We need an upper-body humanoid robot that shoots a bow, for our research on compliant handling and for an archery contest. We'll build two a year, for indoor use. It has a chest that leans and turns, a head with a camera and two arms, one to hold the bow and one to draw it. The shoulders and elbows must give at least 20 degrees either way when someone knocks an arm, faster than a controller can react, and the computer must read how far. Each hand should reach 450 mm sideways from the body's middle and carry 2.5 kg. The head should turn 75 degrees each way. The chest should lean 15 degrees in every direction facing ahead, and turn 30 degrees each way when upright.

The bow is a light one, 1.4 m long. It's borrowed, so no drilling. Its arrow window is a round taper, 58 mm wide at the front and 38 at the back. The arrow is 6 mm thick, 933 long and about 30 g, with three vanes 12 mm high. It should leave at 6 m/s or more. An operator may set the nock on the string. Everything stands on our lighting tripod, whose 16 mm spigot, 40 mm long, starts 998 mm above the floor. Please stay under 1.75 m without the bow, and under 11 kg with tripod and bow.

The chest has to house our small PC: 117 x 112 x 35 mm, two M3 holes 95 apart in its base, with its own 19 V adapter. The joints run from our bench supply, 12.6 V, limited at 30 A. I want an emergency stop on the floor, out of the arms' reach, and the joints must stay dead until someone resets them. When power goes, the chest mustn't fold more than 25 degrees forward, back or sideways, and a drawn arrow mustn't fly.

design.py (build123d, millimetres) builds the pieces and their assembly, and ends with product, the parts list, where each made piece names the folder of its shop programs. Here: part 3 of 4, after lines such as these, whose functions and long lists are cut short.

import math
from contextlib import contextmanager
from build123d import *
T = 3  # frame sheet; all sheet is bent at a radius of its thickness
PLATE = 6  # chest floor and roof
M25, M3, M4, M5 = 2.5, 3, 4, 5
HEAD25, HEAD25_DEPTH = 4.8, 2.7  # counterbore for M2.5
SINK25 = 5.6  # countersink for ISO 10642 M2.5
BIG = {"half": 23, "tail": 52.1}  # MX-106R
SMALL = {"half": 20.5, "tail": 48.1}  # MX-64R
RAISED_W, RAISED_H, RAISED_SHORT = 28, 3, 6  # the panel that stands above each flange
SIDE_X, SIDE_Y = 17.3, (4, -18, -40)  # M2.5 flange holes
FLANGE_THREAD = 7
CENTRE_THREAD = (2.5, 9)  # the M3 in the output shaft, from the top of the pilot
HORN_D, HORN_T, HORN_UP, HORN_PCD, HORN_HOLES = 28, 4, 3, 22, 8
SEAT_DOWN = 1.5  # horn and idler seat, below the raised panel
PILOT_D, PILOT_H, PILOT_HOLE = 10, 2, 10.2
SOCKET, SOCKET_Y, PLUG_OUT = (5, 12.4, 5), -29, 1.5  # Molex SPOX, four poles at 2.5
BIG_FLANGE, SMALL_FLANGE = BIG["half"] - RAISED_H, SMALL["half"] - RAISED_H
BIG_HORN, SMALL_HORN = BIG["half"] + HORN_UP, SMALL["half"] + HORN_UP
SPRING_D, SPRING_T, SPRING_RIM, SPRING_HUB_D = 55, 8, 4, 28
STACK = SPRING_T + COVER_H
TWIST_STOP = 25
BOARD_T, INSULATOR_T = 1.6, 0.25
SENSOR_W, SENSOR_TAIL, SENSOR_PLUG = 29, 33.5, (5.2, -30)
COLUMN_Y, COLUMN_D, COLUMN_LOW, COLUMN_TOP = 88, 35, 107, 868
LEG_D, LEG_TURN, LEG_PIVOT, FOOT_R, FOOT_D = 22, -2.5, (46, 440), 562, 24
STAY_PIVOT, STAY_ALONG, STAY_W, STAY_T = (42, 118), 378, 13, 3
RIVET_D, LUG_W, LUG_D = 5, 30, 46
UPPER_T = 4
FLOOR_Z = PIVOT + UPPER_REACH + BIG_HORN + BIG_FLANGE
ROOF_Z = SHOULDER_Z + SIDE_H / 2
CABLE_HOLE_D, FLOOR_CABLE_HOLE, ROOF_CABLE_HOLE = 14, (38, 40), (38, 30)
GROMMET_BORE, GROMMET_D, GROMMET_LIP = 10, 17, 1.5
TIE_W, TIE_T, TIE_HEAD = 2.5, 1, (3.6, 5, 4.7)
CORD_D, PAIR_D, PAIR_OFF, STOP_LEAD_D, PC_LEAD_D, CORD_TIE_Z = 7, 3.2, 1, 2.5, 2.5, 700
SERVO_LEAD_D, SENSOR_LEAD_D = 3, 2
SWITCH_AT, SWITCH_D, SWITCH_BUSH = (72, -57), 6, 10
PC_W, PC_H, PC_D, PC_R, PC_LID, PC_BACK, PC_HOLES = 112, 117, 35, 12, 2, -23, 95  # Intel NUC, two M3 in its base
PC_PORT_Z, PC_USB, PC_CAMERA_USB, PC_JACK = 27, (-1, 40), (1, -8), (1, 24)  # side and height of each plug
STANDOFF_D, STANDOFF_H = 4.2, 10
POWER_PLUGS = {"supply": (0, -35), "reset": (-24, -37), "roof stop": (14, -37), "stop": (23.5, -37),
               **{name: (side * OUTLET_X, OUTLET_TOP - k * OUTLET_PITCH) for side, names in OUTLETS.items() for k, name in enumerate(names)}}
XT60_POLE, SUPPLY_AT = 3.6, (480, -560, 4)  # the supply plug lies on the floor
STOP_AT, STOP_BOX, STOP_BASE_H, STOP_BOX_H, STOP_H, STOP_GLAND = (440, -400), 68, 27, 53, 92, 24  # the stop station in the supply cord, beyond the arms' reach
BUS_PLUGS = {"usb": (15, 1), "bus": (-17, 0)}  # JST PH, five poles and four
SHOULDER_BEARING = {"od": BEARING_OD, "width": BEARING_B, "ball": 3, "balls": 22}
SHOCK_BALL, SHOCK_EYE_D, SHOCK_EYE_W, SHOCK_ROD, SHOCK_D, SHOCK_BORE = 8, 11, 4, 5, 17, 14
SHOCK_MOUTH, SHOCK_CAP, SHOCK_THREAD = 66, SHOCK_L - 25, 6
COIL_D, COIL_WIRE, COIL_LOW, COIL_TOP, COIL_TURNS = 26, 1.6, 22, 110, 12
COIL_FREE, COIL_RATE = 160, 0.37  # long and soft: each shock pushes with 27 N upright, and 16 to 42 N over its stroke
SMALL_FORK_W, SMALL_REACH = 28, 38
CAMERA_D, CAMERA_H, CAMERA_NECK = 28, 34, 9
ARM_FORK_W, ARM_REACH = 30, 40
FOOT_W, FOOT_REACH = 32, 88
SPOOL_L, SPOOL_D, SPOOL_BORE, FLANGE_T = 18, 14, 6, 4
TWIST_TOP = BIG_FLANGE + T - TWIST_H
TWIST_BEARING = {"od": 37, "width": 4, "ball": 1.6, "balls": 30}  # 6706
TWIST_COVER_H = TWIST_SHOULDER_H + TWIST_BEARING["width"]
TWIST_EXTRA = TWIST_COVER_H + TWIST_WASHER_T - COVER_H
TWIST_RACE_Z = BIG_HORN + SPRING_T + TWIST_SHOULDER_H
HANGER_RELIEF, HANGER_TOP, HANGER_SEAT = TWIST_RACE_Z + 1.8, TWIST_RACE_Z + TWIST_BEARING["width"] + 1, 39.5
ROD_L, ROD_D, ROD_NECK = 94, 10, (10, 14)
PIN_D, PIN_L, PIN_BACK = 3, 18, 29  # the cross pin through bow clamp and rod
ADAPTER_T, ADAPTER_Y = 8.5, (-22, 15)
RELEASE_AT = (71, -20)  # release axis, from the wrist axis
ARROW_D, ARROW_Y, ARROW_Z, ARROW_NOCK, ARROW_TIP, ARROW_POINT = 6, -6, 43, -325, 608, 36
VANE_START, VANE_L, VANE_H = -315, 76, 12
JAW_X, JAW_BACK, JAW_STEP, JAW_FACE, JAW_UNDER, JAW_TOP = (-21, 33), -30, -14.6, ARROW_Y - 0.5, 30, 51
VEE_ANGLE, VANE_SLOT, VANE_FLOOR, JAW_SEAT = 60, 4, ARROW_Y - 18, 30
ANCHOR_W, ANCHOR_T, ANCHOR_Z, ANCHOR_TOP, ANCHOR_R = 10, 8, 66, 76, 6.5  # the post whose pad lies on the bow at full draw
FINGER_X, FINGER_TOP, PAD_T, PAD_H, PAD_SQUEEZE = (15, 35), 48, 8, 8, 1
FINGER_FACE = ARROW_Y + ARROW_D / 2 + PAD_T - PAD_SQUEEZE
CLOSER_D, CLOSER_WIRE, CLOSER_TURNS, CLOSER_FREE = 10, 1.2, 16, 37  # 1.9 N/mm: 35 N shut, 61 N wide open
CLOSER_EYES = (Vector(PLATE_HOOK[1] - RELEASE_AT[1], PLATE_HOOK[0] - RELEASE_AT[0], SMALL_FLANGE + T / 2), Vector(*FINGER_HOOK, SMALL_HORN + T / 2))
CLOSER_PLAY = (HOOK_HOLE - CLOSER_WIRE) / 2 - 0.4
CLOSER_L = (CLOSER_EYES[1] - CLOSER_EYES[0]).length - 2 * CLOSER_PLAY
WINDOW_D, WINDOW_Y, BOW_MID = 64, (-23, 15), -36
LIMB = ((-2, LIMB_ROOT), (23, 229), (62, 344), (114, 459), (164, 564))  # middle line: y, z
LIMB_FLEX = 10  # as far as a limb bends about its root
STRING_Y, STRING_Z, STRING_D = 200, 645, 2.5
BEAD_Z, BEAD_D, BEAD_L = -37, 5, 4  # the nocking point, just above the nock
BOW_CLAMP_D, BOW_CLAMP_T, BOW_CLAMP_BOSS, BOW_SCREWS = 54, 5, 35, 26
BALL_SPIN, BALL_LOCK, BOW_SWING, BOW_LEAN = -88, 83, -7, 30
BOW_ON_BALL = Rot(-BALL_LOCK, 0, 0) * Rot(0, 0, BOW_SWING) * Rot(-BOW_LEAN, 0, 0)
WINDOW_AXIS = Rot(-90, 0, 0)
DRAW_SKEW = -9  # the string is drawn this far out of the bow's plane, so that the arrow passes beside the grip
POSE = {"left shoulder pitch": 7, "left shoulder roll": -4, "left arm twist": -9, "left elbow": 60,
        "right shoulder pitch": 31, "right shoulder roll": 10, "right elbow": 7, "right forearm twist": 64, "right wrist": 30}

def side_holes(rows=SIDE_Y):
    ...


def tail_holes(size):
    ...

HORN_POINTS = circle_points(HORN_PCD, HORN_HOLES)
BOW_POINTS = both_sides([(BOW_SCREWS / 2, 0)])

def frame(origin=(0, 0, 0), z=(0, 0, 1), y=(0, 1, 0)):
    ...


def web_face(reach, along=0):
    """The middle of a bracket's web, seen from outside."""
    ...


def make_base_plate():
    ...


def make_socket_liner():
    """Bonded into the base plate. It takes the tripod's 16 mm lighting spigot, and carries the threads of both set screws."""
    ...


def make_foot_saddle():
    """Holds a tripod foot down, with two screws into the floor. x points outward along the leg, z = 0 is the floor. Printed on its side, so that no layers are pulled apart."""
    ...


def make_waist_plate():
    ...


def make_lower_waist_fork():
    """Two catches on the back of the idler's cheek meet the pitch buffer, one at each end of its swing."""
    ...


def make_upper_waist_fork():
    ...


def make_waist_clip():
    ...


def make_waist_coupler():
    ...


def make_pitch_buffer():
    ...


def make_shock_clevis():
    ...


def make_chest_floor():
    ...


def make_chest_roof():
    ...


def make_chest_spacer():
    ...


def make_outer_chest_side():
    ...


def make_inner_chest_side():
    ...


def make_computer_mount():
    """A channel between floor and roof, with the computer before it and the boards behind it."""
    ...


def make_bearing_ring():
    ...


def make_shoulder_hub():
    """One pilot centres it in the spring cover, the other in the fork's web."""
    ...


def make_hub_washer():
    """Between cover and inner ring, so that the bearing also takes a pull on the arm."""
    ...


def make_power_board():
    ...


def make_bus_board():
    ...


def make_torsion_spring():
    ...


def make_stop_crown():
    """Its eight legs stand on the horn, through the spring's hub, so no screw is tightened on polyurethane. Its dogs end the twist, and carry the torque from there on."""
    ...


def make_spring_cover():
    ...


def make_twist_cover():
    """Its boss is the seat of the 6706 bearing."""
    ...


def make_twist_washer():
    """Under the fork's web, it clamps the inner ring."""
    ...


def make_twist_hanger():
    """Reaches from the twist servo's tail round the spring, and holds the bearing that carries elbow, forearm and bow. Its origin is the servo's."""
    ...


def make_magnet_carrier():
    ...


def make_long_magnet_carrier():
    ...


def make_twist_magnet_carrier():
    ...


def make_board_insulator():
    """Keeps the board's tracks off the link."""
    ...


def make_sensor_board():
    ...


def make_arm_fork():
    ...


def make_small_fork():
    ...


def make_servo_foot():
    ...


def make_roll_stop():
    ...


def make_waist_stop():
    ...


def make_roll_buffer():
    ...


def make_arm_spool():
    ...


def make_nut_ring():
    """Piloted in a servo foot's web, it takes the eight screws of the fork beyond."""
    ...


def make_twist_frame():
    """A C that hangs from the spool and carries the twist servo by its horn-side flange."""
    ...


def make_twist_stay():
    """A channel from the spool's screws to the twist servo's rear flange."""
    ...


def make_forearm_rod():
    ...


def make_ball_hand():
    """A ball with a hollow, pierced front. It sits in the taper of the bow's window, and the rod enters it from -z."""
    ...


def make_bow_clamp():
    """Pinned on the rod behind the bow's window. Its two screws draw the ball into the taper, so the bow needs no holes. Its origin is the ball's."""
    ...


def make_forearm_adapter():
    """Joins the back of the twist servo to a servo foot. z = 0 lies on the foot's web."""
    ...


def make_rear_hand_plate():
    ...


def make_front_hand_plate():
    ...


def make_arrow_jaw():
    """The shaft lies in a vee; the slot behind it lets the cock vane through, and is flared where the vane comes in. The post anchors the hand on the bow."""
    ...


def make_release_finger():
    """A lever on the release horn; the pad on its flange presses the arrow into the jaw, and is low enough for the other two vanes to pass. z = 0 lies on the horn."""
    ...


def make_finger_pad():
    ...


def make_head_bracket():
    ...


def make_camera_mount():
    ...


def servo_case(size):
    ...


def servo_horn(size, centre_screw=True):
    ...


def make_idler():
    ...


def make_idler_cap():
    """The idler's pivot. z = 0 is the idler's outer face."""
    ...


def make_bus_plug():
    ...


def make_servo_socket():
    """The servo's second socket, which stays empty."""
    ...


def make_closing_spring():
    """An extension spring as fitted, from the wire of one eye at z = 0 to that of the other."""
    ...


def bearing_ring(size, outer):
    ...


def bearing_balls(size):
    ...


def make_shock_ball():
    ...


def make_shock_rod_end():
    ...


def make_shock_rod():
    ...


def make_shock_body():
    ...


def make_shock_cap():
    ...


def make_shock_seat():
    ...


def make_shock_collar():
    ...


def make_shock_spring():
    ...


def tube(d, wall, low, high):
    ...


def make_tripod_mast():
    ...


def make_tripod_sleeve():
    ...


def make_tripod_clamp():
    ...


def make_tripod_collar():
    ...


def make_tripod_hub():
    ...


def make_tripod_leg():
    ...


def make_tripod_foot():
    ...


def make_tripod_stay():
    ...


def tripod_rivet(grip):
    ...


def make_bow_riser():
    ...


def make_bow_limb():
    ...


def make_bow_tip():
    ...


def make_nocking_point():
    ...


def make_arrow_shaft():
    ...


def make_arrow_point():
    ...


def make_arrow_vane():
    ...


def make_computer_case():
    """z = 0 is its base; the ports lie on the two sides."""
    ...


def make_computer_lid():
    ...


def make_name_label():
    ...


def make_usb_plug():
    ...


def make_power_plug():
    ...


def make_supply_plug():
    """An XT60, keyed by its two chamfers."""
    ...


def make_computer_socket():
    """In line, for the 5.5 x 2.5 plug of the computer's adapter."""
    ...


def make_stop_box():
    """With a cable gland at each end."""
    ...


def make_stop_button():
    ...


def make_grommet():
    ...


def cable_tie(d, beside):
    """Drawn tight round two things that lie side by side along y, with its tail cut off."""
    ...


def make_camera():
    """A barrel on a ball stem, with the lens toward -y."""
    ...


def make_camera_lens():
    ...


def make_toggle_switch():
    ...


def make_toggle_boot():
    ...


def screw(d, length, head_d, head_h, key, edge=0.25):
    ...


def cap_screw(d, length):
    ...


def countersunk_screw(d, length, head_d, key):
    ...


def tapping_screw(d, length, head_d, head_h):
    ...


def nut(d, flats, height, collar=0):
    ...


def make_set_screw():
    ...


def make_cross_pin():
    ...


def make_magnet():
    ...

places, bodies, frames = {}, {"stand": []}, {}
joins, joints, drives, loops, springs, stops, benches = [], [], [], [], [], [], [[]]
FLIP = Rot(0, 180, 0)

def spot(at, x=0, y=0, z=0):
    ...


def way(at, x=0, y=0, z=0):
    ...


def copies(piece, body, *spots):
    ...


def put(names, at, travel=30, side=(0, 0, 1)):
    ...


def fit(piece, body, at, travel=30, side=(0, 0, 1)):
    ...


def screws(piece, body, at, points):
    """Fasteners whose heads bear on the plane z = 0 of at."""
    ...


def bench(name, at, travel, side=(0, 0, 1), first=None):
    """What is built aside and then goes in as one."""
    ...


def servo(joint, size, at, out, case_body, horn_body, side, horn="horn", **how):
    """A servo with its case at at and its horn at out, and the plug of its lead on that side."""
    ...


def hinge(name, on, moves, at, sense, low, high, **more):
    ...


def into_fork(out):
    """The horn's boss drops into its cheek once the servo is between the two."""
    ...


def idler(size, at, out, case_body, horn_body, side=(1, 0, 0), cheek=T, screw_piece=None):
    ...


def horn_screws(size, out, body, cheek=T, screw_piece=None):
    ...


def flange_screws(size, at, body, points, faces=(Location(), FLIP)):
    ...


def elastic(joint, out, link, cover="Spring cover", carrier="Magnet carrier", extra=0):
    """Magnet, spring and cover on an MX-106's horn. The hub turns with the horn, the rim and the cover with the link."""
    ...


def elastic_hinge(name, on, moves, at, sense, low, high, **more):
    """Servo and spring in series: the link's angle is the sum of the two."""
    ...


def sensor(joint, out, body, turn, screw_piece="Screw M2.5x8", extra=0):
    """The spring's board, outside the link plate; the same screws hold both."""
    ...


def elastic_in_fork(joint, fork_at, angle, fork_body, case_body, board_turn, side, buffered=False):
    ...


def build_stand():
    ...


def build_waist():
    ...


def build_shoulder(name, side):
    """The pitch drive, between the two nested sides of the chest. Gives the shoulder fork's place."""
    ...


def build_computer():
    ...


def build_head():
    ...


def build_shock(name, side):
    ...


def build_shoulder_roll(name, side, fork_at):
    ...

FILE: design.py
def build_left_arm(fork_at):
    roll = build_shoulder_roll("left", 1, fork_at)
    twist = roll * frame((0, TWIST_TOP - FOOT_REACH - SPOOL_L, 0), z=(0, -1, 0), y=(0, 0, 1))
    with bench("left upper arm", twist, 20):
        fit("Servo foot", "left upper arm", roll)
        fit("Arm spool", "left upper arm", twist * Pos(0, 0, TWIST_TOP - SPOOL_L), 10)
        screws("Screw M2.5x6", "left upper arm", twist * Pos(0, 0, TWIST_TOP - SPOOL_L - T) * FLIP, HORN_POINTS)
        fit("Twist frame", "left upper arm", twist, 10)
        fit("Twist stay", "left upper arm", twist, 10)
        screws("Screw M2.5x10", "left upper arm", twist * Pos(0, 0, TWIST_TOP + 2 * T), HORN_POINTS)
    flange_screws(BIG, roll, "left upper arm", tail_holes(BIG))
    out = twist * Rot(0, 0, -POSE["left arm twist"])
    servo("left arm twist", BIG, twist, out, "left upper arm", "left arm twist horn", 1, "open horn", **{"from": way(twist, y=-1), "travel": 70})
    flange_screws(BIG, twist, "left upper arm", side_holes(SIDE_Y[:2]), [Location()])
    flange_screws(BIG, twist, "left upper arm", [(SIDE_X, y) for y in SIDE_Y[1:]], [FLIP])
    elastic("left arm twist", out, "left elbow fork", "Twist cover", "Twist magnet carrier", TWIST_EXTRA)
    seat = twist * Pos(0, 0, TWIST_RACE_Z)
    with bench("twist bearing", twist, 20):
        hanger = fit("Twist hanger", "left upper arm", twist)
        race = copies("Twist outer ring", "left upper arm", seat) + copies("Twist balls", "left upper arm", seat) + copies("Twist inner ring", "left elbow fork", seat)
        put(race, seat, 20, (0, 0, -1))
    joins.append([race[0], hanger, "glue"])  # with retaining compound, which doesn't distort the thin ring
    screws("Screw M2.5x25", "left upper arm", twist * Pos(0, 0, HANGER_SEAT), side_holes(SIDE_Y[2:]))
    fit("Twist washer", "left elbow fork", out * Pos(0, 0, BIG_HORN + SPRING_T + TWIST_COVER_H), 10)
    elbow_fork = out * frame((0, 0, BIG_HORN + STACK + TWIST_EXTRA + ARM_REACH), z=(-1, 0, 0), y=(0, 0, -1))
    fit("Arm fork", "left elbow fork", elbow_fork, 20, (0, -1, 0))
    sensor("left arm twist", out, "left elbow fork", 0, "Screw M2.5x10", TWIST_EXTRA)
    elastic_hinge("left arm twist", "left upper arm", "left elbow fork", twist, -1, -120, 120)
    elbow = elastic_in_fork("left elbow", elbow_fork, POSE["left elbow"], "left elbow fork", "left forearm", 180, -1)
    elastic_hinge("left elbow", "left elbow fork", "left forearm", elbow, 1, 0, 120)  # with the bow on, string and limb leave it 46 to 80, and the twist 10 outward
    web = elbow * web_face(-FOOT_REACH)
    with bench("left forearm", web, 20):
        fit("Servo foot", "left forearm", elbow)
        rod = fit("Forearm rod", "left forearm", web, 10)
        screws("Screw M2.5x6", "left forearm", web * FLIP * Pos(0, 0, T), HORN_POINTS)
    flange_screws(BIG, elbow, "left forearm", tail_holes(BIG))
    ball = web * Pos(0, 0, ROD_L) * Rot(0, 0, BALL_SPIN)
    bow = ball * BOW_ON_BALL
    with bench("bow", ball, 45):
        parts = copies("Bow riser", "left forearm", bow)
        for name, turn in (("upper limb", 0), ("lower limb", 180)):
            frames[name] = (name, half := bow * Pos(0, 0, BOW_MID) * Rot(0, turn, 0))
            limb, tip = copies("Bow limb", name, half) + copies("Bow tip", name, half)
            parts += [limb, tip]
            hinge(name, "left forearm", name, half * Pos(0, *LIMB[0]) * Rot(0, 90, 0), -1, 0, LIMB_FLEX, flexes=limb)
        put(parts, bow)
        put(copies("Ball hand", "left forearm", ball), bow, 45, (0, -1, 0))
        put(clamp := copies("Bow clamp", "left forearm", ball), bow, 20, (0, 1, 0))
        screws("Bow screw", "left forearm", bow * WINDOW_AXIS * Pos(0, 0, WINDOW_Y[1] + BOW_CLAMP_T), BOW_POINTS)
    joins.append([*clamp, rod, "glue"])
    joins.append([fit("Cross pin", "left forearm", ball * Pos(-PIN_L / 2, 0, -PIN_BACK) * Rot(0, 90, 0)), rod, "press"])
    frames["bow"] = ("left forearm", bow)
    fit("Nocking point", "nocking point", bow * Pos(0, STRING_Y, BEAD_Z), 10, (0, 1, 0))
    upper_end = bow * Pos(0, STRING_Y, BOW_MID + STRING_Z) * Rot(0, 0, DRAW_SKEW)
    joints.append({"name": "draw", "type": "hinge", "on": "upper limb", "moves": "nocking point", "at": spot(upper_end), "axis": way(upper_end, x=1), "slack": True})

def build_right_arm(fork_at):
    roll = build_shoulder_roll("right", -1, fork_at)
    web = roll * web_face(-FOOT_REACH)
    elbow_fork = roll * frame((0, -FOOT_REACH - ARM_REACH, 0), z=(-1, 0, 0))
    with bench("right upper arm", web, 20):
        fit("Servo foot", "right upper arm", roll)
        fit("Arm fork", "right upper arm", elbow_fork, 10, (0, -1, 0))
        fit("Nut ring", "right upper arm", web * FLIP * Pos(0, 0, T), 10)
        screws("Screw M2.5x10", "right upper arm", web * Pos(0, 0, T), HORN_POINTS)
    flange_screws(BIG, roll, "right upper arm", tail_holes(BIG))
    elbow = elastic_in_fork("right elbow", elbow_fork, POSE["right elbow"], "right upper arm", "right forearm", 0, -1)
    elastic_hinge("right elbow", "right upper arm", "right forearm", elbow, 1, 0, 120)
    web = elbow * frame((0, -FOOT_REACH, 0), z=(0, -1, 0), y=(1, 0, 0))
    twist = web * Pos(0, 0, ADAPTER_T + SMALL_FLANGE)
    out = twist * Rot(0, 0, -POSE["right forearm twist"])
    with bench("right forearm", web, 20):
        servo("right forearm twist", SMALL, twist, out, "right forearm", "right wrist fork", -1)
        fit("Forearm adapter", "right forearm", web, 10, (0, 0, -1))
        screws("Screw M2.5x10", "right forearm", web * Pos(0, 0, HEAD25_DEPTH) * FLIP, side_holes(SIDE_Y[:2]))
        fit("Servo foot", "right forearm", elbow, 10, (0, 1, 0))
        screws("Screw M2.5x8", "right forearm", web * FLIP * Pos(0, 0, T), HORN_POINTS)
    flange_screws(BIG, elbow, "right forearm", tail_holes(BIG))
    hinge("right forearm twist", "right forearm", "right wrist fork", twist, -1, -135, 135)
    wrist_fork = out * frame((0, 0, SMALL_HORN + SMALL_REACH), z=(-1, 0, 0), y=(0, 0, -1))
    fit("Small fork", "right wrist fork", wrist_fork, 20, (0, -1, 0))
    horn_screws(SMALL, out, "right wrist fork")
    wrist = wrist_fork * Rot(0, 0, POSE["right wrist"] - 90)
    servo("right wrist", SMALL, wrist, wrist_fork, "right hand", "right wrist fork", -1, **into_fork(wrist_fork))
    idler(SMALL, wrist, wrist_fork, "right hand", "right wrist fork")
    horn_screws(SMALL, wrist_fork, "right wrist fork")
    hinge("right wrist", "right wrist fork", "right hand", wrist, 1, -25, 65)
    release = wrist * frame((*RELEASE_AT, 0), z=(0, 0, -1), y=(1, 0, 0))
    with bench("hand", wrist, 30, (1, 0, 0)):
        servo("release", SMALL, release, release, "right hand", "finger", 1)
        fit("Front hand plate", "right hand", wrist * Pos(0, 0, SMALL_FLANGE))
        fit("Rear hand plate", "right hand", wrist * Pos(0, 0, -SMALL["half"]), 30, (0, 0, -1))
        flange_screws(SMALL, release, "right hand", side_holes(), [FLIP])
        flange_screws(SMALL, release, "right hand", side_holes(SIDE_Y[::2]), [Location()])
        finger = fit("Release finger", "finger", release * Pos(0, 0, SMALL_HORN))
        horn_screws(SMALL, release, "finger")
        pad = fit("Finger pad", "finger", release * frame((sum(FINGER_X) / 2, FINGER_FACE, ARROW_Z), z=(0, -1, 0), y=(0, 0, 1)), 15, (0, 1, 0))
        joins.append([pad, finger, "glue"])
        jaw = fit("Arrow jaw", "right hand", release)
        anchor = release * frame((JAW_X[0], JAW_BACK + ANCHOR_T / 2, ANCHOR_Z), z=(-1, 0, 0))
        joins.append([fit("Anchor pad", "right hand", anchor, 10), jaw, "glue"])
        screws("Screw M2.5x16", "right hand", release * Pos(0, 0, JAW_SEAT), side_holes(SIDE_Y[1:2]))
    for face, x in ((Location(), SIDE_X), (FLIP, -SIDE_X)):
        flange_screws(SMALL, wrist, "right hand", [(x, y) for y in SIDE_Y], [face])
    hinge("release", "right hand", "finger", release, 1, 0, 20)
    along = (CLOSER_EYES[1] - CLOSER_EYES[0]).normalized()
    eye = release * frame(CLOSER_EYES[0] + along * CLOSER_PLAY, z=along, y=along.cross(Vector(0, 0, 1)).normalized())
    closer = copies("Closing spring", "right hand", eye)  # it holds the arrow without power; the servo only opens the finger
    benches[-1].append({"put": closer, "in_place": "opened"})
    springs.append({"copy": closer[0], "from": ["right hand", spot(eye)], "to": ["finger", spot(eye, z=CLOSER_L)]})
    arrow = release * frame((0, ARROW_Y, ARROW_Z), z=(1, 0, 0))
    vanes = [arrow * Pos(0, 0, VANE_START) * Rot(0, 0, turn) for turn in (150, 270, 30)]
    names = copies("Arrow shaft", "arrow", arrow) + copies("Arrow point", "arrow", arrow * Pos(0, 0, ARROW_TIP))
    put(names + copies("Arrow vane", "arrow", vanes[0], vanes[2]) + copies("Cock vane", "arrow", vanes[1]), arrow, ARROW_TIP + 40, (0, 0, -1))
    joints.append({"name": "arrow", "type": "slide", "on": "right hand", "moves": "arrow", "at": spot(arrow), "axis": way(arrow, z=1),
                   "range": [2 * ARROW_POINT - ARROW_TIP, JAW_X[1] - ARROW_NOCK + 300], "comes_out": True, "holds_by": [pad, names[0]]})
    frames["arrow"] = ("right hand", arrow)


# Stall torque at 12 V, a quarter of it for long, and the speed without load
RATINGS = {"MX-106": {"rated": 2.1, "peak": 8.4, "speed": 270}, "MX-64": {"rated": 1.5, "peak": 6, "speed": 378}}
HORN_SCREW = {T: "Screw M2.5x6", UPPER_T: "Screw M2.5x8"}
LONG_SCREWS = ("Crown screw", "Screw M2.5x16", "Screw M2.5x20", "Screw M2.5x25", "Screw M3x25", "Screw M3x35", "Screw M4x16", "Screw M5x35", "Bow screw")


def build_robot():
    build_stand()
    build_waist()
    left, right = build_shoulder("left", 1), build_shoulder("right", -1)
    build_computer()
    build_head()
    build_shock("left", 1)
    build_shock("right", -1)
    build_left_arm(left)
    build_right_arm(right)


BLACK = "black rubber"
FLOOR, ROOF = (FLOOR_CABLE_HOLE, FLOOR_Z), (ROOF_CABLE_HOLE, ROOF_Z)


def end(body, at, point, leaving):
    return body, spot(at, *point), way(at, *leaving)


def plug(joint):
    return end(*frames[joint], (PLUG_OUT, 0, 0), (1, 0, 0))


def sensor_plug(joint, side):
    return end(*frames[joint + " board"], (side * SENSOR_PLUG[0], SENSOR_PLUG[1] - 3, BOARD_T + 2), (0, -1, 0))


def header(name, x=0, board="Power board"):
    u, v = (POWER_PLUGS if board == "Power board" else BUS_PLUGS)[name]
    return end(*frames[board], (u + x, v, BOARD_T + 6), (0, 0, 1))


def port(side, height, length):
    return end(*frames["computer"], (side * (PC_W / 2 + length), height, PC_PORT_Z), (side, 0, 0))


def grommet_way(plate, side, x, y, sense):
    """Straight through a grommet, x and y off its middle; sense is 1 upward."""
    hole, z = plate
    return [("chest", [side * hole[0] + x, hole[1] + y, z + up], [0, 0, sense]) for up in (-GROMMET_LIP, PLATE + GROMMET_LIP + TIE_W)[::sense]]


def headings(points):
    runs = [(Vector(b) - Vector(a)).normalized() for a, b in zip(points, points[1:])]
    return [runs[0], *((a + b).normalized() for a, b in zip(runs, runs[1:])), runs[-1]]


def strands(count, *loop, d=SERVO_LEAD_D):
    """The ways of leads that run side by side round one line."""
    ahead = iter(headings([entry for entry in loop if not isinstance(entry, str)]))
    radius, across, ways = (d / 2 + 0.2) / math.sin(math.pi / count), Vector(1, 0, 0), [[] for _ in range(count)]
    for entry in loop:
        if isinstance(entry, str):
            row = [entry] * count
        else:
            axis = Axis((0, 0, 0), next(ahead))
            across = (across - axis.direction * across.dot(axis.direction)).normalized()
            row = [tuple(round(v, 2) for v in Vector(entry) + across.rotate(axis, 360 * k / count) * radius) for k in range(count)]
        for one, point in zip(ways, row):
            one.append(point)
    return ways


def lead(start, finish, *loop, d=SERVO_LEAD_D, colour=BLACK):
    """loop: a body's name, then the points that it carries, and so on; a point that is given like an end keeps its direction."""
    body, points = start[0], [start]
    for entry in loop:
        if isinstance(entry, str):
            body = entry
        else:
            points.append(entry if isinstance(entry[0], str) else (body, entry, None))
    points.append((*finish[:2], [-v for v in finish[2]]))
    ahead = headings([point for _, point, _ in points])
    return {"d": d, "finish": colour, "through": [[on, list(point), given or [round(v, 3) for v in free]] for (on, point, given), free in zip(points, ahead)]}


def servo_lead(joint, *loop):
    return lead(header(joint), plug(joint), *loop)


def supply_leads():
    """The cord passes through the stop station, and from there also carries the stop's four thin cores. The computer's lead runs behind the column."""
    glands = [end(*frames["stop"], (0, side * (STOP_BOX / 2 + STOP_GLAND), STOP_BASE_H / 2), (0, side, 0)) for side in (-1, 1)]
    tied, (x, y, z) = (0, COLUMN_Y + (COLUMN_D + CORD_D) / 2, CORD_TIE_Z + TIE_W / 2), (-3, 114, 748)
    cord = [(410, -272, 6), (310, -196, 4), (200, -100, 4), (120, -10, 4), (66, 30, 40), (44, 52, 112), (46, 98, 176), (55, 135, 278), (55, 135, 400), (52, 124, 483), (33, 114, 548), (8, 111, 649), tied]
    thin = [(518, -470, 3), (500, -360, 3), (440, -256, 3), (330, -178, 3), (222, -84, 3), (140, 8, 3), (70, 78, 3), (28, 110, 12), (12, 117, 60), (9, 116, 130), (8, 115, 300),
            (7, 116, 445), (-2, 111, 580), ("stand", [-4.3, tied[1] - 2.4, tied[2]], [0, 0, 1]), (-10, 113, 755)]
    up = strands(4, (-8, 119, 813), (-14, 122, 925), (-9, 136, 1010), (16, 190, 1040), (-7, 214, 1032), (-38, 188, 1034), (-58, 116, 1068),
                 "chest", (-58, 68, 1126), (-43, 45, 1171), d=PAIR_D)
    core, half = lambda dx, dy: ("stand", [x + dx, y + dy, z], [0, 0, 1]), PAIR_D / 2
    unsheathed = ("chest", [20, 38, 1226])
    return [lead(end(*frames["supply"], (0, 0, 0), (0, 0, 1)), glands[0], (462, -512, 6), d=CORD_D),
            lead(glands[1], ("stand", [x, y, z], [0, 0, -1]), *cord, d=CORD_D),
            lead(core(-half, -PAIR_OFF), header("supply", XT60_POLE), *up[3], *grommet_way(FLOOR, -1, -half, -PAIR_OFF, 1), (-23, 29, 1242), d=PAIR_D, colour="red plastic"),
            lead(core(half, -PAIR_OFF), header("supply", -XT60_POLE), *up[0], *grommet_way(FLOOR, -1, half, -PAIR_OFF, 1), (-2, 31, 1248), d=PAIR_D),
            lead(core(0, 1.8), header("stop"), *up[1], *grommet_way(FLOOR, -1, -1.4, 3, 1), (-32, 30, 1243), d=STOP_LEAD_D),
            lead(end(*frames["computer supply"], (0, 0, 0), (0, 0, 1)), (*unsheathed, [-1, 0, 0]), *thin, *up[2], *grommet_way(FLOOR, -1, 1.4, 3, 1), (-20, 45, 1232), d=PC_LEAD_D),
            lead((*unsheathed, [1, 0, 0]), port(*PC_JACK, 20), (40, 24, 1226), (64, -2, 1246), (71, -42, 1244), (85, -60, 1253), (97, -62, 1273), (92, -55, 1288),
                 d=PC_LEAD_D, colour="yellow plastic")]


def chest_leads():
    leads = [lead(port(*PC_USB, 22), header("usb", board="Bus board"), (-105, -53, 1303), (-123, -62, 1280), (-114, -68, 1254), (-86, -63, 1243), (-67, -44, 1243),
                  (-61, -8, 1242), (-36, 18, 1233), d=4, colour="white plastic"),
             lead(header("bus", board="Bus board"), header("bus"), (10, 20, 1235), (-8, 27, 1252), (-22, 17, 1262), d=2.5)]
    for side, name, *run in ((-1, "roof stop", (-70, -55, 1298), (-64, -41, 1294), (-58, -20, 1301), (-44, -3, 1300), (-34, 12, 1275), (-24, 17, 1253)),
                             (1, "reset", (70, -52, 1303), (65, -38, 1300), (58, -20, 1303), (44, -3, 1301), (35, 12, 1274), (31, 10, 1249))):
        for pole, wire in zip((1, -1), strands(2, *run, d=1.2)):
            tag = end("chest", Pos(side * SWITCH_AT[0] + 2.4 * pole, SWITCH_AT[1], ROOF_Z), (0, 0, -14), (0, 0, -1))
            leads.append(lead(tag, header(name, -pole), *wire, d=1.2))
    return leads


def waist_and_neck_leads():
    roll, pitch = reversed(strands(2, (40, 57, 1171), (48, 94, 1157), (55, 109, 1128), "waist block", (55, 82, 1106)))
    radius, into = 3.2 * SERVO_LEAD_D, frames["waist pitch"]  # the pitch servo's lead turns in between its plug and the front cheek
    turn = [end(*into, (PLUG_OUT + radius * math.sin(a), 0, radius * (1 - math.cos(a))), (-math.cos(a), 0, -math.sin(a))) for a in (math.pi / 2, math.pi / 4)]
    return [servo_lead("waist yaw", (29, 22, 1256), (36, 36, 1232), *grommet_way(FLOOR, 1, 0, -2.5, -1), (33, 32, 1188)),
            servo_lead("waist roll", (30, 27, 1267), (34, 40, 1239), *grommet_way(FLOOR, 1, -2, 1.5, -1), *roll, (42, 55, 1114)),
            servo_lead("waist pitch", (31, 25, 1261), (38, 39, 1236), *grommet_way(FLOOR, 1, 2, 1.5, -1), *pitch, (46, 40, 1105), (37, -5, 1115), (25, -24, 1118), *turn),
            servo_lead("neck pan", (-37, 23, 1313), *grommet_way(ROOF, -1, -2, 2, 1), (-50, 34, 1362), (-54, 20, 1369), (-46, 8, 1364)),
            servo_lead("neck tilt", (33, 21, 1314), *grommet_way(ROOF, 1, -2, -1.5, 1), (43, 21, 1354), (67, -6, 1371), "neck", (70, -6, 1406), "head", (51, 13, 1429), (16, 26, 1440)),
            lead(end(*frames["camera"], (0, CAMERA_D / 2, CAMERA_NECK + 5), (0, 1, 0)), port(*PC_CAMERA_USB, 22), (-10, 24, 1514), (-29, 9, 1491), (-25, -23, 1476),
                 (-7, -35, 1472), (22, -31, 1470), (49, -12, 1457), (61, 6, 1435), "neck", (58, 22, 1405), "chest", (43, 31, 1362), *grommet_way(ROOF, 1, 1.5, 1.5, -1),
                 (40, 47, 1292), (50, 48, 1257), (60, 5, 1241), (61, -41, 1240), (77, -70, 1232), (97, -71, 1240), (98, -57, 1255), d=3.5)]


def left_arm_leads():
    twist, elbow, roll = strands(3, (30, 57, 1285), (46, 112, 1276), (96, 142, 1256), (149, 112, 1236), "left upper arm", (174, 57, 1221))
    return [servo_lead("left shoulder pitch", (38, 12, 1314), (56, 21, 1313)),
            servo_lead("left shoulder roll", *roll, (192, 22, 1228), (188, 3, 1242)),
            servo_lead("left arm twist", *twist, (181, 21, 1192), (191, 11, 1156), (185, 10, 1128)),
            servo_lead("left elbow", *elbow, (185, 30, 1190), (185, 26, 1140), (178, 45, 1096), (158, 63, 1054), "left elbow fork", (148, 42, 1010),
                       "left forearm", (143, -4, 985), (141, -34, 993)),
            lead(header("left springs"), sensor_plug("left shoulder pitch", 1), (27, 50, 1300), (46, 100, 1288), (87, 112, 1255), (113, 65, 1217),
                 "left shoulder", (120, 11, 1216), d=SENSOR_LEAD_D),
            lead(sensor_plug("left shoulder pitch", -1), sensor_plug("left shoulder roll", 1), (117, -29, 1231), (106, -50, 1245), (108, -49, 1271), d=SENSOR_LEAD_D),
            lead(sensor_plug("left shoulder roll", -1), sensor_plug("left arm twist", 1), (106, -52, 1279), (119, -62, 1245), (151, -52, 1220), "left upper arm",
                 (176, -31, 1199), (190, -12, 1163), (199, 34, 1121), (193, 81, 1082), (169, 81, 1052), "left elbow fork", (155, 41, 1057), d=SENSOR_LEAD_D),
            lead(sensor_plug("left arm twist", -1), sensor_plug("left elbow", 1), (134, 29, 1072), (108, 33, 1085), (93, 5, 1097), d=SENSOR_LEAD_D)]


def right_arm_leads():
    wrist, release, twist, elbow = strands(4, (-39, 59, 1277), (-57, 91, 1254), (-100, 102, 1217), (-150, 74, 1194), "right upper arm", (-186, 22, 1205), (-214, -20, 1209))
    for one, onward in zip((release, twist, wrist), strands(3, (-234, -45, 1184), (-242, -62, 1150), "right forearm", (-238, -77, 1112))):
        one.extend(onward)
    return [servo_lead("right shoulder pitch", (-38, 12, 1313), (-56, 21, 1313)),
            servo_lead("right shoulder roll", (-26, 23, 1284), (-39, 24, 1255), (-60, 3, 1242), (-73, -32, 1241), (-82, -71, 1231), (-97, -91, 1211), (-115, -91, 1203),
                       "right upper arm", (-155, -73, 1214), (-184, -60, 1226), (-205, -34, 1244), (-198, -17, 1253)),
            servo_lead("right elbow", *elbow, (-240, -42, 1185), (-250, -49, 1140), "right forearm", (-235, -46, 1111), (-206, -44, 1107), (-184, -50, 1117)),
            servo_lead("right forearm twist", *twist, (-240, -86, 1083), (-228, -104, 1067)),
            servo_lead("right wrist", *wrist, (-218, -77, 1067), (-206, -76, 1026), "right hand", (-220, -101, 975), (-257, -116, 999), (-253, -126, 1030), (-244, -137, 1035)),
            servo_lead("release", *release, (-232, -120, 1094), (-205, -152, 1096), (-162, -146, 1088), (-136, -134, 1056), (-127, -149, 1017),
                       "right hand", (-132, -179, 1010), (-158, -201, 1015)),
            lead(header("right springs"), sensor_plug("right shoulder pitch", -1), (-25, 26, 1290), (-35, 26, 1254), (-55, -3, 1246), (-68, -36, 1245), (-85, -70, 1224),
                 (-110, -65, 1210), "right shoulder", (-123, -37, 1223), d=SENSOR_LEAD_D),
            lead(sensor_plug("right shoulder pitch", 1), sensor_plug("right shoulder roll", 1), (-126, -47, 1234), (-139, -63, 1238), (-148, -65, 1254), d=SENSOR_LEAD_D),
            lead(sensor_plug("right shoulder roll", -1), sensor_plug("right elbow", 1), (-167, -65, 1253), (-191, -65, 1230), "right upper arm", (-218, -66, 1206),
                 (-243, -81, 1178), (-253, -102, 1135), (-234, -98, 1126), d=SENSOR_LEAD_D)]


def bow_string():
    upper, lower = (end(*frames[limb], (0, STRING_Y, STRING_Z), (0, 0, -1)) for limb in ("upper limb", "lower limb"))
    return lead(upper, lower, "nocking point", spot(frames["bow"][1], 0, STRING_Y, BEAD_Z + BEAD_L / 2), d=STRING_D)


def cable_list():
    return [*supply_leads(), *chest_leads(), *waist_and_neck_leads(), *left_arm_leads(), *right_arm_leads(), bow_string()]


WAIST = ("waist pitch", "waist roll", "waist yaw")
ELASTIC = ("left shoulder pitch", "left shoulder roll", "left arm twist", "left elbow", "right shoulder pitch", "right shoulder roll", "right elbow")


def pose(seconds, waist, links=(), twists=(), **moves):
    """A step of the show. links: the angles of both arms; twists: how far the load winds each spring, and so how far its servo stands short of the link."""
    move = dict(zip((*WAIST, *ELASTIC, "right forearm twist", "right wrist"), (*waist, *links)))
    for name, twist in zip(ELASTIC, twists):
        move[name], move[name + " spring"] = round(move[name] - twist, 1), twist
    return {"move": {**move, **{name.replace("_", " "): value for name, value in moves.items()}}, "seconds": seconds}


# One shot. The hand brings the arrow into line and opens a little, and the operator pushes the nock onto the string.
# The arms then push the arrow back 100 along its own line, so that the vee lies on the string's path: about 20 N, and 7 m/s for the 31 g arrow.
# That path stays 14 clear of arm and shoulder. Five springs reach their stops on the way; the shoulder rolls give 6.2 and 4.6 N m for a second, the waist 1.1.
# At full draw the anchor pad lies on the rim of the bow's window. When the string goes, the wound springs press hand and bow together with 22 N, so neither
# recoils across the other; the servos unwind the springs once the arrow has left.
AIM = (-5, -10, 0)
BRACED = (-4.6, 1, -36.9, 16.6, -30.7, -1.2, 40, -130.8, -45.7)
HALF_DRAWN = (-1.9, -1.1, -35.4, 14.9, -31.9, -9.6, 40.3, -123.3, -39.6)
DRAWN = (1.1, -3.4, -34.1, 14, -33.3, -17.4, 40.2, -115.4, -32.9)
NOCKED = -36
SHOW = [pose(1.3, (-8, 0, 20), (12, 18, -12, 12, -5, 12, 20, -70, -10), (-20, -4, -2, -9, -17, -8, -11), neck_pan=45, neck_tilt=-10),
        pose(1.3, AIM, BRACED, (-9, 1, -1, -8, -11, 2, -10), neck_pan=10, neck_tilt=35),
        pose(0.2, AIM, release=4),
        pose(0.4, AIM, arrow=NOCKED),
        pose(0.6, AIM, release=0, neck_pan=-62, neck_tilt=-5),
        pose(0.6, AIM, HALF_DRAWN, (-TWIST_STOP, TWIST_STOP, 1, -20, 8, TWIST_STOP, 2), draw=4.6, upper_limb=0.5, lower_limb=0.5),
        pose(0.6, AIM, DRAWN, (-TWIST_STOP, TWIST_STOP, 4, -TWIST_STOP, TWIST_STOP, TWIST_STOP, 22), draw=9.3, upper_limb=1.6, lower_limb=1.6),
        pose(0.04, AIM, release=10),
        pose(0.1, AIM, arrow=NOCKED + 100, draw=0, upper_limb=0, lower_limb=0),
        pose(0.5, AIM, arrow=650),
        pose(0.4, AIM, DRAWN, (-12, 3, -1, -8, -10, 8, -10))]


SHEET_AL, BAR_AL = "aluminium 5052-H32", "aluminium 6061-T6"
MX106 = "Dynamixel MX-106R bus servo, 225:1, 8.4 N m, 12 V 5.2 A, with 12-bit encoder"
MX64 = "Dynamixel MX-64R bus servo, 200:1, 6 N m, 12 V 4.1 A, with 12-bit encoder"
BEARING = "thin section bearing 30 x 42 x 7, radial, 2.9 kN"
THIN_BEARING = "thin section bearing 30 x 37 x 4, radial, 1.1 kN"
SHOCK = f"oil-filled coil-over shock absorber for 1:5 model cars, with pivot balls; coil {COIL_RATE} N/mm, free length {COIL_FREE}"
TRIPOD = "lighting tripod, 35 mm column, 16 mm spigot"
BOW = "Geologic Discovery 100 bow"
ARROW = "target arrow, 6 mm"
COMPUTER = "Intel NUC computer, 12 to 19 V, 40 W"
CAMERA = "USB webcam on a ball stem, 5 V 0.5 W"
STOP_STATION = "emergency stop station 68 x 68, 40 mm head, 2 NC, latching, with two glands"
PITCHES = {M25: 0.45, M3: 0.5, M4: 0.7, SWITCH_D: 0.75, SHOCK_D: 1}


def made(folder, material, finish="aluminium"):
    return {"folder": folder, "material": material, "finish": finish}


def bought(name, material, finish, grams, **more):
    return {"bought": name, "material": material, "finish": finish, "grams": grams, **more}


def standard(name):
    return {"bought": name, "finish": "zinc steel"}


def tapped(points, d, start, end, male=False):
    return [{"male": male, "d": d, "pitch": PITCHES[d], "from": [x, y, start], "to": [x, y, end]} for x, y in points]


def case_threads(size):
    flange, points = size["half"] - RAISED_H, side_holes() + tail_holes(size)
    return (tapped(points, M25, flange, flange - FLANGE_THREAD) + tapped(points, M25, -flange, FLANGE_THREAD - flange)
            + tapped([(0, 0)], M3, SEAT_DOWN - size["half"], 7 - size["half"]))


def placed(piece, shape):
    return [at * shape for at in places[piece]]


if __name__ == "__main__":
    build_robot()
    assembly = Compound(children=[
        *placed("Base plate", make_base_plate()),  # Base plate
        *placed("Socket liner", make_socket_liner()),  # Socket liner
        *placed("Foot saddle", make_foot_saddle()),  # Foot saddle
        *placed("Waist plate", make_waist_plate()),  # Waist plate
        *placed("Lower waist fork", make_lower_waist_fork()),  # Lower waist fork
        *placed("Upper waist fork", make_upper_waist_fork()),  # Upper waist fork
        *placed("Waist clip", make_waist_clip()),  # Waist clip
        *placed("Waist coupler", make_waist_coupler()),  # Waist coupler
        *placed("Shock clevis", make_shock_clevis()),  # Shock clevis
        *placed("Chest floor", make_chest_floor()),  # Chest floor
        *placed("Chest roof", make_chest_roof()),  # Chest roof
        *placed("Chest spacer", make_chest_spacer()),  # Chest spacer
        *placed("Outer chest side", make_outer_chest_side()),  # Outer chest side
        *placed("Inner chest side", make_inner_chest_side()),  # Inner chest side
        *placed("Computer mount", make_computer_mount()),  # Computer mount
        *placed("Bearing ring", make_bearing_ring()),  # Bearing ring
        *placed("Shoulder hub", make_shoulder_hub()),  # Shoulder hub
        *placed("Hub washer", make_hub_washer()),  # Hub washer
        *placed("Power board", make_power_board()),  # Power board
        *placed("Bus board", make_bus_board()),  # Bus board
        *placed("Torsion spring", make_torsion_spring()),  # Torsion spring
        *placed("Stop crown", make_stop_crown()),  # Stop crown
        *placed("Spring cover", make_spring_cover()),  # Spring cover
        *placed("Twist cover", make_twist_cover()),  # Twist cover
        *placed("Twist washer", make_twist_washer()),  # Twist washer
        *placed("Twist hanger", make_twist_hanger()),  # Twist hanger
        *placed("Magnet carrier", make_magnet_carrier()),  # Magnet carrier
        *placed("Long magnet carrier", make_long_magnet_carrier()),  # Long magnet carrier
        *placed("Twist magnet carrier", make_twist_magnet_carrier()),  # Twist magnet carrier
        *placed("Board insulator", make_board_insulator()),  # Board insulator
        *placed("Sensor board", make_sensor_board()),  # Sensor board
        *placed("Left sensor board", make_sensor_board()),  # Left sensor board
        *placed("Arm fork", make_arm_fork()),  # Arm fork
        *placed("Small fork", make_small_fork()),  # Small fork
        *placed("Servo foot", make_servo_foot()),  # Servo foot
        *placed("Roll stop", make_roll_stop()),  # Roll stop
        *placed("Waist stop", make_waist_stop()),  # Waist stop
        *placed("Roll buffer", make_roll_buffer()),  # Roll buffer
        *placed("Pitch buffer", make_pitch_buffer()),  # Pitch buffer
        *placed("Arm spool", make_arm_spool()),  # Arm spool
        *placed("Nut ring", make_nut_ring()),  # Nut ring
        *placed("Twist frame", make_twist_frame()),  # Twist frame
        *placed("Twist stay", make_twist_stay()),  # Twist stay
        *placed("Forearm rod", make_forearm_rod()),  # Forearm rod
        *placed("Ball hand", make_ball_hand()),  # Ball hand
        *placed("Bow clamp", make_bow_clamp()),  # Bow clamp
        *placed("Forearm adapter", make_forearm_adapter()),  # Forearm adapter
        *placed("Front hand plate", make_front_hand_plate()),  # Front hand plate
        *placed("Rear hand plate", make_rear_hand_plate()),  # Rear hand plate
        *placed("Arrow jaw", make_arrow_jaw()),  # Arrow jaw
        *placed("Release finger", make_release_finger()),  # Release finger
        *placed("Finger pad", make_finger_pad()),  # Finger pad
        *placed("Anchor pad", make_finger_pad()),  # Anchor pad
        *placed("Head bracket", make_head_bracket()),  # Head bracket
        *placed("Camera mount", make_camera_mount()),  # Camera mount
        *placed("MX-106 case", servo_case(BIG)),  # MX-106 case
        *placed("MX-106 horn", servo_horn(BIG)),  # MX-106 horn
        *placed("MX-64 case", servo_case(SMALL)),  # MX-64 case
        *placed("MX-64 horn", servo_horn(SMALL)),  # MX-64 horn
        *placed("MX-106 open horn", servo_horn(BIG, centre_screw=False)),  # MX-106 open horn
        *placed("MX-106 socket", make_servo_socket()),  # MX-106 socket
        *placed("MX-64 socket", make_servo_socket()),  # MX-64 socket
        *placed("Idler", make_idler()),  # Idler
        *placed("Idler cap", make_idler_cap()),  # Idler cap
        *placed("Bus plug", make_bus_plug()),  # Bus plug
        *placed("Bearing outer ring", bearing_ring(SHOULDER_BEARING, outer=True)),  # Bearing outer ring
        *placed("Bearing inner ring", bearing_ring(SHOULDER_BEARING, outer=False)),  # Bearing inner ring
        *placed("Bearing balls", bearing_balls(SHOULDER_BEARING)),  # Bearing balls
        *placed("Twist outer ring", bearing_ring(TWIST_BEARING, outer=True)),  # Twist outer ring
        *placed("Twist inner ring", bearing_ring(TWIST_BEARING, outer=False)),  # Twist inner ring
        *placed("Twist balls", bearing_balls(TWIST_BEARING)),  # Twist balls
        *placed("Closing spring", make_closing_spring()),  # Closing spring
        *placed("Shock ball", make_shock_ball()),  # Shock ball
        *placed("Shock rod end", make_shock_rod_end()),  # Shock rod end
        *placed("Shock rod", make_shock_rod()),  # Shock rod
        *placed("Shock body", make_shock_body()),  # Shock body
        *placed("Shock cap", make_shock_cap()),  # Shock cap
        *placed("Shock seat", make_shock_seat()),  # Shock seat
        *placed("Shock collar", make_shock_collar()),  # Shock collar
        *placed("Shock spring", make_shock_spring()),  # Shock spring
        *placed("Tripod column", tube(COLUMN_D, 1, COLUMN_LOW, COLUMN_TOP)),  # Tripod column
        *placed("Tripod mast", make_tripod_mast()),  # Tripod mast
        *placed("Tripod clamp", make_tripod_clamp()),  # Tripod clamp
        *placed("Tripod sleeve", make_tripod_sleeve()),  # Tripod sleeve
        *placed("Tripod collar", make_tripod_collar()),  # Tripod collar
        *placed("Tripod hub", make_tripod_hub()),  # Tripod hub
        *placed("Tripod leg", make_tripod_leg()),  # Tripod leg
        *placed("Tripod foot", make_tripod_foot()),  # Tripod foot
        *placed("Tripod stay", make_tripod_stay()),  # Tripod stay
        *placed("Leg rivet", tripod_rivet(LUG_W)),  # Leg rivet
        *placed("Stay rivet", tripod_rivet(LEG_D + 2 * STAY_T)),  # Stay rivet
        *placed("Bow riser", make_bow_riser()),  # Bow riser
        *placed("Bow limb", make_bow_limb()),  # Bow limb
        *placed("Bow tip", make_bow_tip()),  # Bow tip
        *placed("Nocking point", make_nocking_point()),  # Nocking point
        *placed("Arrow shaft", make_arrow_shaft()),  # Arrow shaft
        *placed("Arrow point", make_arrow_point()),  # Arrow point
        *placed("Arrow vane", make_arrow_vane()),  # Arrow vane
        *placed("Cock vane", make_arrow_vane()),  # Cock vane
        *placed("Computer case", make_computer_case()),  # Computer case
        *placed("Computer lid", make_computer_lid()),  # Computer lid
        *placed("Name label", make_name_label()),  # Name label
        *placed("USB plug", make_usb_plug()),  # USB plug
        *placed("Power plug", make_power_plug()),  # Power plug
        *placed("Supply plug", make_supply_plug()),  # Supply plug
        *placed("Computer socket", make_computer_socket()),  # Computer socket
        *placed("Stop box", make_stop_box()),  # Stop box
        *placed("Stop button", make_stop_button()),  # Stop button
        *placed("Grommet", make_grommet()),  # Grommet
        *placed("Cable tie", cable_tie(PAIR_D, PAIR_D)),  # Cable tie
        *placed("Column tie", cable_tie(COLUMN_D, CORD_D)),  # Column tie
        *placed("Camera", make_camera()),  # Camera
        *placed("Camera lens", make_camera_lens()),  # Camera lens
        *placed("Toggle switch", make_toggle_switch()),  # Toggle switch
        *placed("Reset switch", make_toggle_switch()),  # Reset switch
        *placed("Toggle boot", make_toggle_boot()),  # Toggle boot
        *placed("Screw M2.5x6", cap_screw(M25, 6)),  # Screw M2.5x6
        *placed("Screw M2.5x8", cap_screw(M25, 8)),  # Screw M2.5x8
        *placed("Screw M2.5x10", cap_screw(M25, 10)),  # Screw M2.5x10
        *placed("Screw M2.5x12", cap_screw(M25, 12)),  # Screw M2.5x12
        *placed("Screw M2.5x16", cap_screw(M25, 16)),  # Screw M2.5x16
        *placed("Screw M2.5x20", cap_screw(M25, 20)),  # Screw M2.5x20
        *placed("Screw M2.5x25", cap_screw(M25, 25)),  # Screw M2.5x25
        *placed("Screw M3x8", cap_screw(M3, 8)),  # Screw M3x8
        *placed("Screw M3x10", cap_screw(M3, 10)),  # Screw M3x10
        *placed("Screw M3x12", cap_screw(M3, 12)),  # Screw M3x12
        *placed("Screw M3x25", cap_screw(M3, 25)),  # Screw M3x25
        *placed("Screw M3x35", cap_screw(M3, 35)),  # Screw M3x35
        *placed("Screw M5x35", cap_screw(M5, 35)),  # Screw M5x35

        *placed("Screw M4x8", screw(M4, 8, 7.6, 2.2, 2.5, 1.6)),  # Screw M4x8
        *placed("Screw M4x12", screw(M4, 12, 7.6, 2.2, 2.5, 1.6)),  # Screw M4x12
        *placed("Screw M4x16", cap_screw(M4, 16)),  # Screw M4x16
        *placed("Cheek screw", screw(M25, 6, 4.7, 1.4, 1.5, 1.1)),  # Cheek screw
        *placed("Crown screw", countersunk_screw(M25, 14, SINK25, 1.5)),  # Crown screw
        *placed("Rim screw", tapping_screw(2.2, 9.5, 4.2, 1.8)),  # Rim screw
        *placed("Mount screw", tapping_screw(2.9, 9.5, 5.5, 2.4)),  # Mount screw
        *placed("Bow screw", tapping_screw(3.5, 25, 6.6, 2.9)),  # Bow screw
        *placed("Cross pin", make_cross_pin()),  # Cross pin
        *placed("Set screw", make_set_screw()),  # Set screw
        *placed("Lock nut M3", nut(M3, 5.5, 2.4, 1.6)),  # Lock nut M3
        *placed("Lock nut M4", nut(M4, 7, 3.2, 1.8)),  # Lock nut M4
        *placed("Lock nut M5", nut(M5, 8, 4.7, 1.5)),  # Lock nut M5
        *placed("Washer M4", tube(12, 3.85, 0, 1)),  # Washer M4
        *placed("Washer M5", tube(15, 4.85, 0, 1)),  # Washer M5
        *placed("Insert M4", tube(M4 + 1, 0.5, -6, 0)),  # Insert M4
        *placed("Standoff", tube(STANDOFF_D, 0.6, 0, STANDOFF_H)),  # Standoff
        *placed("Magnet", make_magnet()),  # Magnet
    ])

    product = {
        "name": "Dimitri archer humanoid torso",
        "yearly": 2,
        "pieces": {
            "Base plate": made("base_plate", "PETG", "#d8322a plastic"),
            "Socket liner": made("socket_liner", "free-cutting steel 11SMnPb30", "blackened steel"),
            "Foot saddle": made("foot_saddle", "PETG", "black plastic"),
            "Waist plate": made("waist_plate", SHEET_AL),
            "Lower waist fork": made("lower_waist_fork", SHEET_AL),
            "Upper waist fork": made("upper_waist_fork", SHEET_AL),
            "Waist clip": made("waist_clip", BAR_AL, "black anodised aluminium"),
            "Waist coupler": made("waist_coupler", BAR_AL, "black anodised aluminium"),
            "Shock clevis": made("shock_clevis", "aluminium 6063-T6", "black anodised aluminium"),
            "Chest floor": made("chest_floor", SHEET_AL),
            "Chest roof": made("chest_roof", SHEET_AL),
            "Chest spacer": made("chest_spacer", "PETG", "black plastic"),
            "Outer chest side": made("outer_chest_side", SHEET_AL),
            "Inner chest side": made("inner_chest_side", SHEET_AL),
            "Computer mount": made("computer_mount", SHEET_AL),
            "Bearing ring": made("bearing_ring", BAR_AL),
            "Shoulder hub": made("shoulder_hub", BAR_AL),
            "Hub washer": made("hub_washer", BAR_AL),
            "Power board": made("power_board", "FR4", "green plastic"),
            "Bus board": made("bus_board", "FR4", "green plastic"),
            "Torsion spring": made("torsion_spring", "TPU", "#d8402a plastic"),
            "Stop crown": made("stop_crown", BAR_AL),
            "Spring cover": made("spring_cover", BAR_AL),
            "Twist cover": made("twist_cover", BAR_AL),
            "Twist washer": made("twist_washer", SHEET_AL),
            "Twist hanger": made("twist_hanger", BAR_AL, "black anodised aluminium"),
            "Magnet carrier": made("magnet_carrier", "brass C360", "brass"),
            "Long magnet carrier": made("long_magnet_carrier", "brass C360", "brass"),
            "Twist magnet carrier": made("twist_magnet_carrier", "brass C360", "brass"),
            "Board insulator": made("board_insulator", "PET", "clear"),
            "Sensor board": made("sensor_board", "FR4", "#4c6b3c plastic"),
            "Left sensor board": made("sensor_board", "FR4", "white plastic"),
            "Arm fork": made("arm_fork", SHEET_AL),
            "Small fork": made("small_fork", SHEET_AL),
            "Servo foot": made("servo_foot", SHEET_AL),
            "Roll stop": made("roll_stop", BAR_AL),
            "Waist stop": made("waist_stop", BAR_AL),
            "Roll buffer": made("roll_buffer", "TPU", "#d8402a plastic"),
            "Pitch buffer": made("pitch_buffer", "TPU", "#d8402a plastic"),
            "Arm spool": made("arm_spool", BAR_AL),
            "Nut ring": made("nut_ring", BAR_AL),
            "Twist frame": made("twist_frame", SHEET_AL),
            "Twist stay": made("twist_stay", SHEET_AL),
            "Forearm rod": made("forearm_rod", BAR_AL),
            "Ball hand": made("ball_hand", "PA12", "#2fd01e plastic"),
            "Bow clamp": made("bow_clamp", "PA12", "black plastic"),
            "Forearm adapter": made("forearm_adapter", BAR_AL),
            "Front hand plate": made("front_hand_plate", SHEET_AL),
            "Rear hand plate": made("rear_hand_plate", SHEET_AL),
            "Arrow jaw": made("arrow_jaw", BAR_AL),
            "Release finger": made("release_finger", SHEET_AL),
            "Finger pad": made("finger_pad", "rubber NR", "black rubber"),
            "Anchor pad": made("finger_pad", "rubber NR", "black rubber"),
            "Head bracket": made("head_bracket", SHEET_AL),
            "Camera mount": made("camera_mount", "PETG", "black plastic"),
            "MX-106 case": bought(MX106, "PA6-GF30", "black plastic", 146, threads=case_threads(BIG)),
            "MX-106 horn": bought(MX106, "aluminium", "aluminium", 7, threads=tapped(HORN_POINTS, M25, BIG_HORN, BIG_HORN - HORN_T)),
            "MX-64 case": bought(MX64, "PA6-GF30", "black plastic", 119, threads=case_threads(SMALL)),
            "MX-64 horn": bought(MX64, "aluminium", "aluminium", 7, threads=tapped(HORN_POINTS, M25, SMALL_HORN, SMALL_HORN - HORN_T)),
            "MX-106 open horn": bought(MX106, "aluminium", "aluminium", 6.5, threads=tapped(HORN_POINTS, M25, BIG_HORN, BIG_HORN - HORN_T) + tapped([(0, 0)], M3, *(BIG_HORN + PILOT_H - z for z in CENTRE_THREAD))),
            "MX-106 socket": bought(MX106, "PA6", "#eee2bc plastic", 0.5),
            "MX-64 socket": bought(MX64, "PA6", "#eee2bc plastic", 0.5),
            "Idler": bought("Robotis HN05-I101 idler disc with its bearing", "aluminium", "aluminium", 6, threads=tapped(HORN_POINTS, M25, 0, -HORN_T)),
            "Idler cap": bought("Robotis HN05-I101 idler cap, M3", "steel", "zinc steel", 3, threads=tapped([(0, 0)], M3, -HORN_UP - SEAT_DOWN, -HORN_UP - SEAT_DOWN - 4, male=True)),
            "Bus plug": bought("Molex SPOX 5264 plug, 4 poles", "PA6", "white plastic", 0.5),
            "Bearing outer ring": bought(BEARING, "bearing steel", "ground steel", 12),
            "Bearing inner ring": bought(BEARING, "bearing steel", "ground steel", 10.2),
            "Bearing balls": bought(BEARING, "steel balls in a brass cage", "brass", 2.8),
            "Twist outer ring": bought(THIN_BEARING, "bearing steel", "ground steel", 3.9),
            "Twist inner ring": bought(THIN_BEARING, "bearing steel", "ground steel", 3.4),
            "Twist balls": bought(THIN_BEARING, "steel balls in a brass cage", "brass", 0.9),
            "Closing spring": bought(f"extension spring with eyes, wire {CLOSER_WIRE}, outside {CLOSER_D}, free length {CLOSER_FREE}, 1.9 N/mm", "spring steel", "zinc steel", 4.4),
            "Shock ball": bought(SHOCK, "steel", "zinc steel", 2),
            "Shock rod end": bought(SHOCK, "PA6", "black plastic", 5),
            "Shock rod": bought(SHOCK, "steel", "chrome", 15),
            "Shock body": bought(SHOCK, "aluminium", "dark grey paint", 28, threads=tapped([(0, 0)], SHOCK_D, COIL_TOP, SHOCK_CAP + SHOCK_THREAD, male=True)),
            "Shock cap": bought(SHOCK, "aluminium", "#c8281e paint", 6, threads=tapped([(0, 0)], SHOCK_D, SHOCK_CAP, SHOCK_CAP + SHOCK_THREAD)),
            "Shock seat": bought(SHOCK, "PA6", "black plastic", 5),
            "Shock collar": bought(SHOCK, "aluminium", "#c8281e paint", 4, threads=tapped([(0, 0)], SHOCK_D, COIL_TOP + 7, COIL_TOP + 14)),
            "Shock spring": bought(SHOCK, "spring steel", "black paint", 14.5),
            "Tripod column": bought(TRIPOD, "steel", "black paint", 640),
            "Tripod mast": bought(TRIPOD, "aluminium", "black paint", 130),
            "Tripod clamp": bought(TRIPOD, "PA6-GF30", "black plastic", 60),
            "Tripod sleeve": bought(TRIPOD, "PA6-GF30", "black plastic", 15),
            "Tripod collar": bought(TRIPOD, "PA6-GF30", "black plastic", 100),
            "Tripod hub": bought(TRIPOD, "PA6-GF30", "black plastic", 80),
            "Tripod leg": bought(TRIPOD, "aluminium", "black paint", 120),
            "Tripod foot": bought(TRIPOD, "rubber", "black rubber", 7),
            "Tripod stay": bought(TRIPOD, "steel", "black paint", 95),
            "Leg rivet": bought(TRIPOD, "steel", "zinc steel", 6),
            "Stay rivet": bought(TRIPOD, "steel", "zinc steel", 6),
            "Bow riser": bought(BOW, "PA6-GF30", "black plastic", 170),
            "Bow limb": bought(BOW, "glass fibre laminate", "black plastic", 125),
            "Bow tip": bought(BOW, "TPE", "black plastic", 40),
            "Nocking point": bought("crimp-on nocking point for a bow string", "brass", "black paint", 0.4),
            "Arrow shaft": bought(ARROW, "carbon fibre", "black plastic", 24, prop=True),
            "Arrow point": bought(ARROW, "steel", "zinc steel", 5, prop=True),
            "Arrow vane": bought(ARROW, "TPE", "#d4ee50 plastic", 0.6, prop=True),
            "Cock vane": bought(ARROW, "TPE", "white plastic", 0.6, prop=True),
            "Computer case": bought(COMPUTER, "aluminium", "#8a8a98 paint", 500, threads=tapped([(0, -PC_HOLES / 2), (0, PC_HOLES / 2)], M3, 0, 7)),
            "Computer lid": bought(COMPUTER, "PC", "#15172a plastic", 28),
            "Name label": bought("self-adhesive paper label 90 x 26", "card", "white paint", 0.4),
            "USB plug": bought("USB A plug, moulded on its lead", "PVC", "light grey plastic", 6),
            "Power plug": bought("DC plug 5.5 x 2.5, 5 A", "PVC", "black plastic", 4),
            "Supply plug": bought("XT60 plug, 30 A", "PA6", "yellow plastic", 4),
            "Computer socket": bought("in-line DC socket 5.5 x 2.5, 5 A", "PVC", "black plastic", 5),
            "Stop box": bought(STOP_STATION, "ABS", "yellow plastic", 130),
            "Stop button": bought(STOP_STATION, "PA6", "red plastic", 14),
            "Grommet": bought("split push-in rubber grommet for a 14 mm hole in 6 mm plate", "rubber", "black rubber", 1),
            "Cable tie": bought("self-locking nylon tie, 2.5 wide and 100 long", "PA6", "black plastic", 0.1),
            "Column tie": bought("self-locking nylon tie, 2.5 wide and 200 long", "PA6", "black plastic", 0.4),
            "Camera": bought(CAMERA, "ABS", "chrome", 30, threads=tapped([(0, 0)], M4, 0, -6, male=True)),
            "Camera lens": bought(CAMERA, "glass", "black plastic", 0.3),
            "Toggle switch": bought("toggle switch M6, on-off, long bush, 3 A", "thermoset plastic", "black plastic", 4.5, threads=tapped([(0, 0)], SWITCH_D, 0.5, SWITCH_BUSH, male=True)),
            "Reset switch": bought("toggle switch M6, momentary off-(on), long bush, 3 A", "thermoset plastic", "black plastic", 4.5, threads=tapped([(0, 0)], SWITCH_D, 0.5, SWITCH_BUSH, male=True)),
            "Toggle boot": bought("toggle switch boot with its M6 brass nut", "brass", "black plastic", 2, threads=tapped([(0, 0)], SWITCH_D, 0, 4.6)),
            "Screw M2.5x6": standard("ISO4762 M2.5x6"),
            "Screw M2.5x8": standard("ISO4762 M2.5x8"),
            "Screw M2.5x10": standard("ISO4762 M2.5x10"),
            "Screw M2.5x12": standard("ISO4762 M2.5x12"),
            "Screw M2.5x16": standard("ISO4762 M2.5x16"),
            "Screw M2.5x20": standard("ISO4762 M2.5x20"),
            "Screw M2.5x25": standard("ISO4762 M2.5x25"),
            "Screw M3x8": standard("ISO4762 M3x8"),
            "Screw M3x10": standard("ISO4762 M3x10"),
            "Screw M3x12": standard("ISO4762 M3x12"),
            "Screw M3x25": standard("ISO4762 M3x25"),
            "Screw M3x35": standard("ISO4762 M3x35"),
            "Screw M5x35": standard("ISO4762 M5x35"),
            "Screw M4x8": standard("ISO7380 M4x8"),
            "Screw M4x12": standard("ISO7380 M4x12"),
            "Screw M4x16": standard("ISO4762 M4x16"),
            "Cheek screw": standard("ISO7380 M2.5x6"),
            "Crown screw": standard("ISO10642 M2.5x14"),
            "Rim screw": standard("TAPPING 2.2x9.5"),
            "Mount screw": standard("TAPPING 2.9x9.5"),
            "Bow screw": standard("TAPPING 3.5x25"),
            "Cross pin": standard("ISO2338 3x18"),
            "Set screw": standard("ISO4026 M5x8"),
            "Lock nut M3": standard("ISO10511 M3"),
            "Lock nut M4": standard("ISO10511 M4"),
            "Lock nut M5": standard("ISO7040 M5"),
            "Washer M4": bought("large or penny washer ISO7093 M4, 12 x 1, zinc steel", "mild steel", "zinc steel", 0.8),
            "Washer M5": bought("large or penny washer ISO7093 M5, 15 x 1, zinc steel", "mild steel", "zinc steel", 1.2),
            "Insert M4": {"bought": "INSERT M4x6"},
            "Standoff": {"bought": "STANDOFF M3x10"},
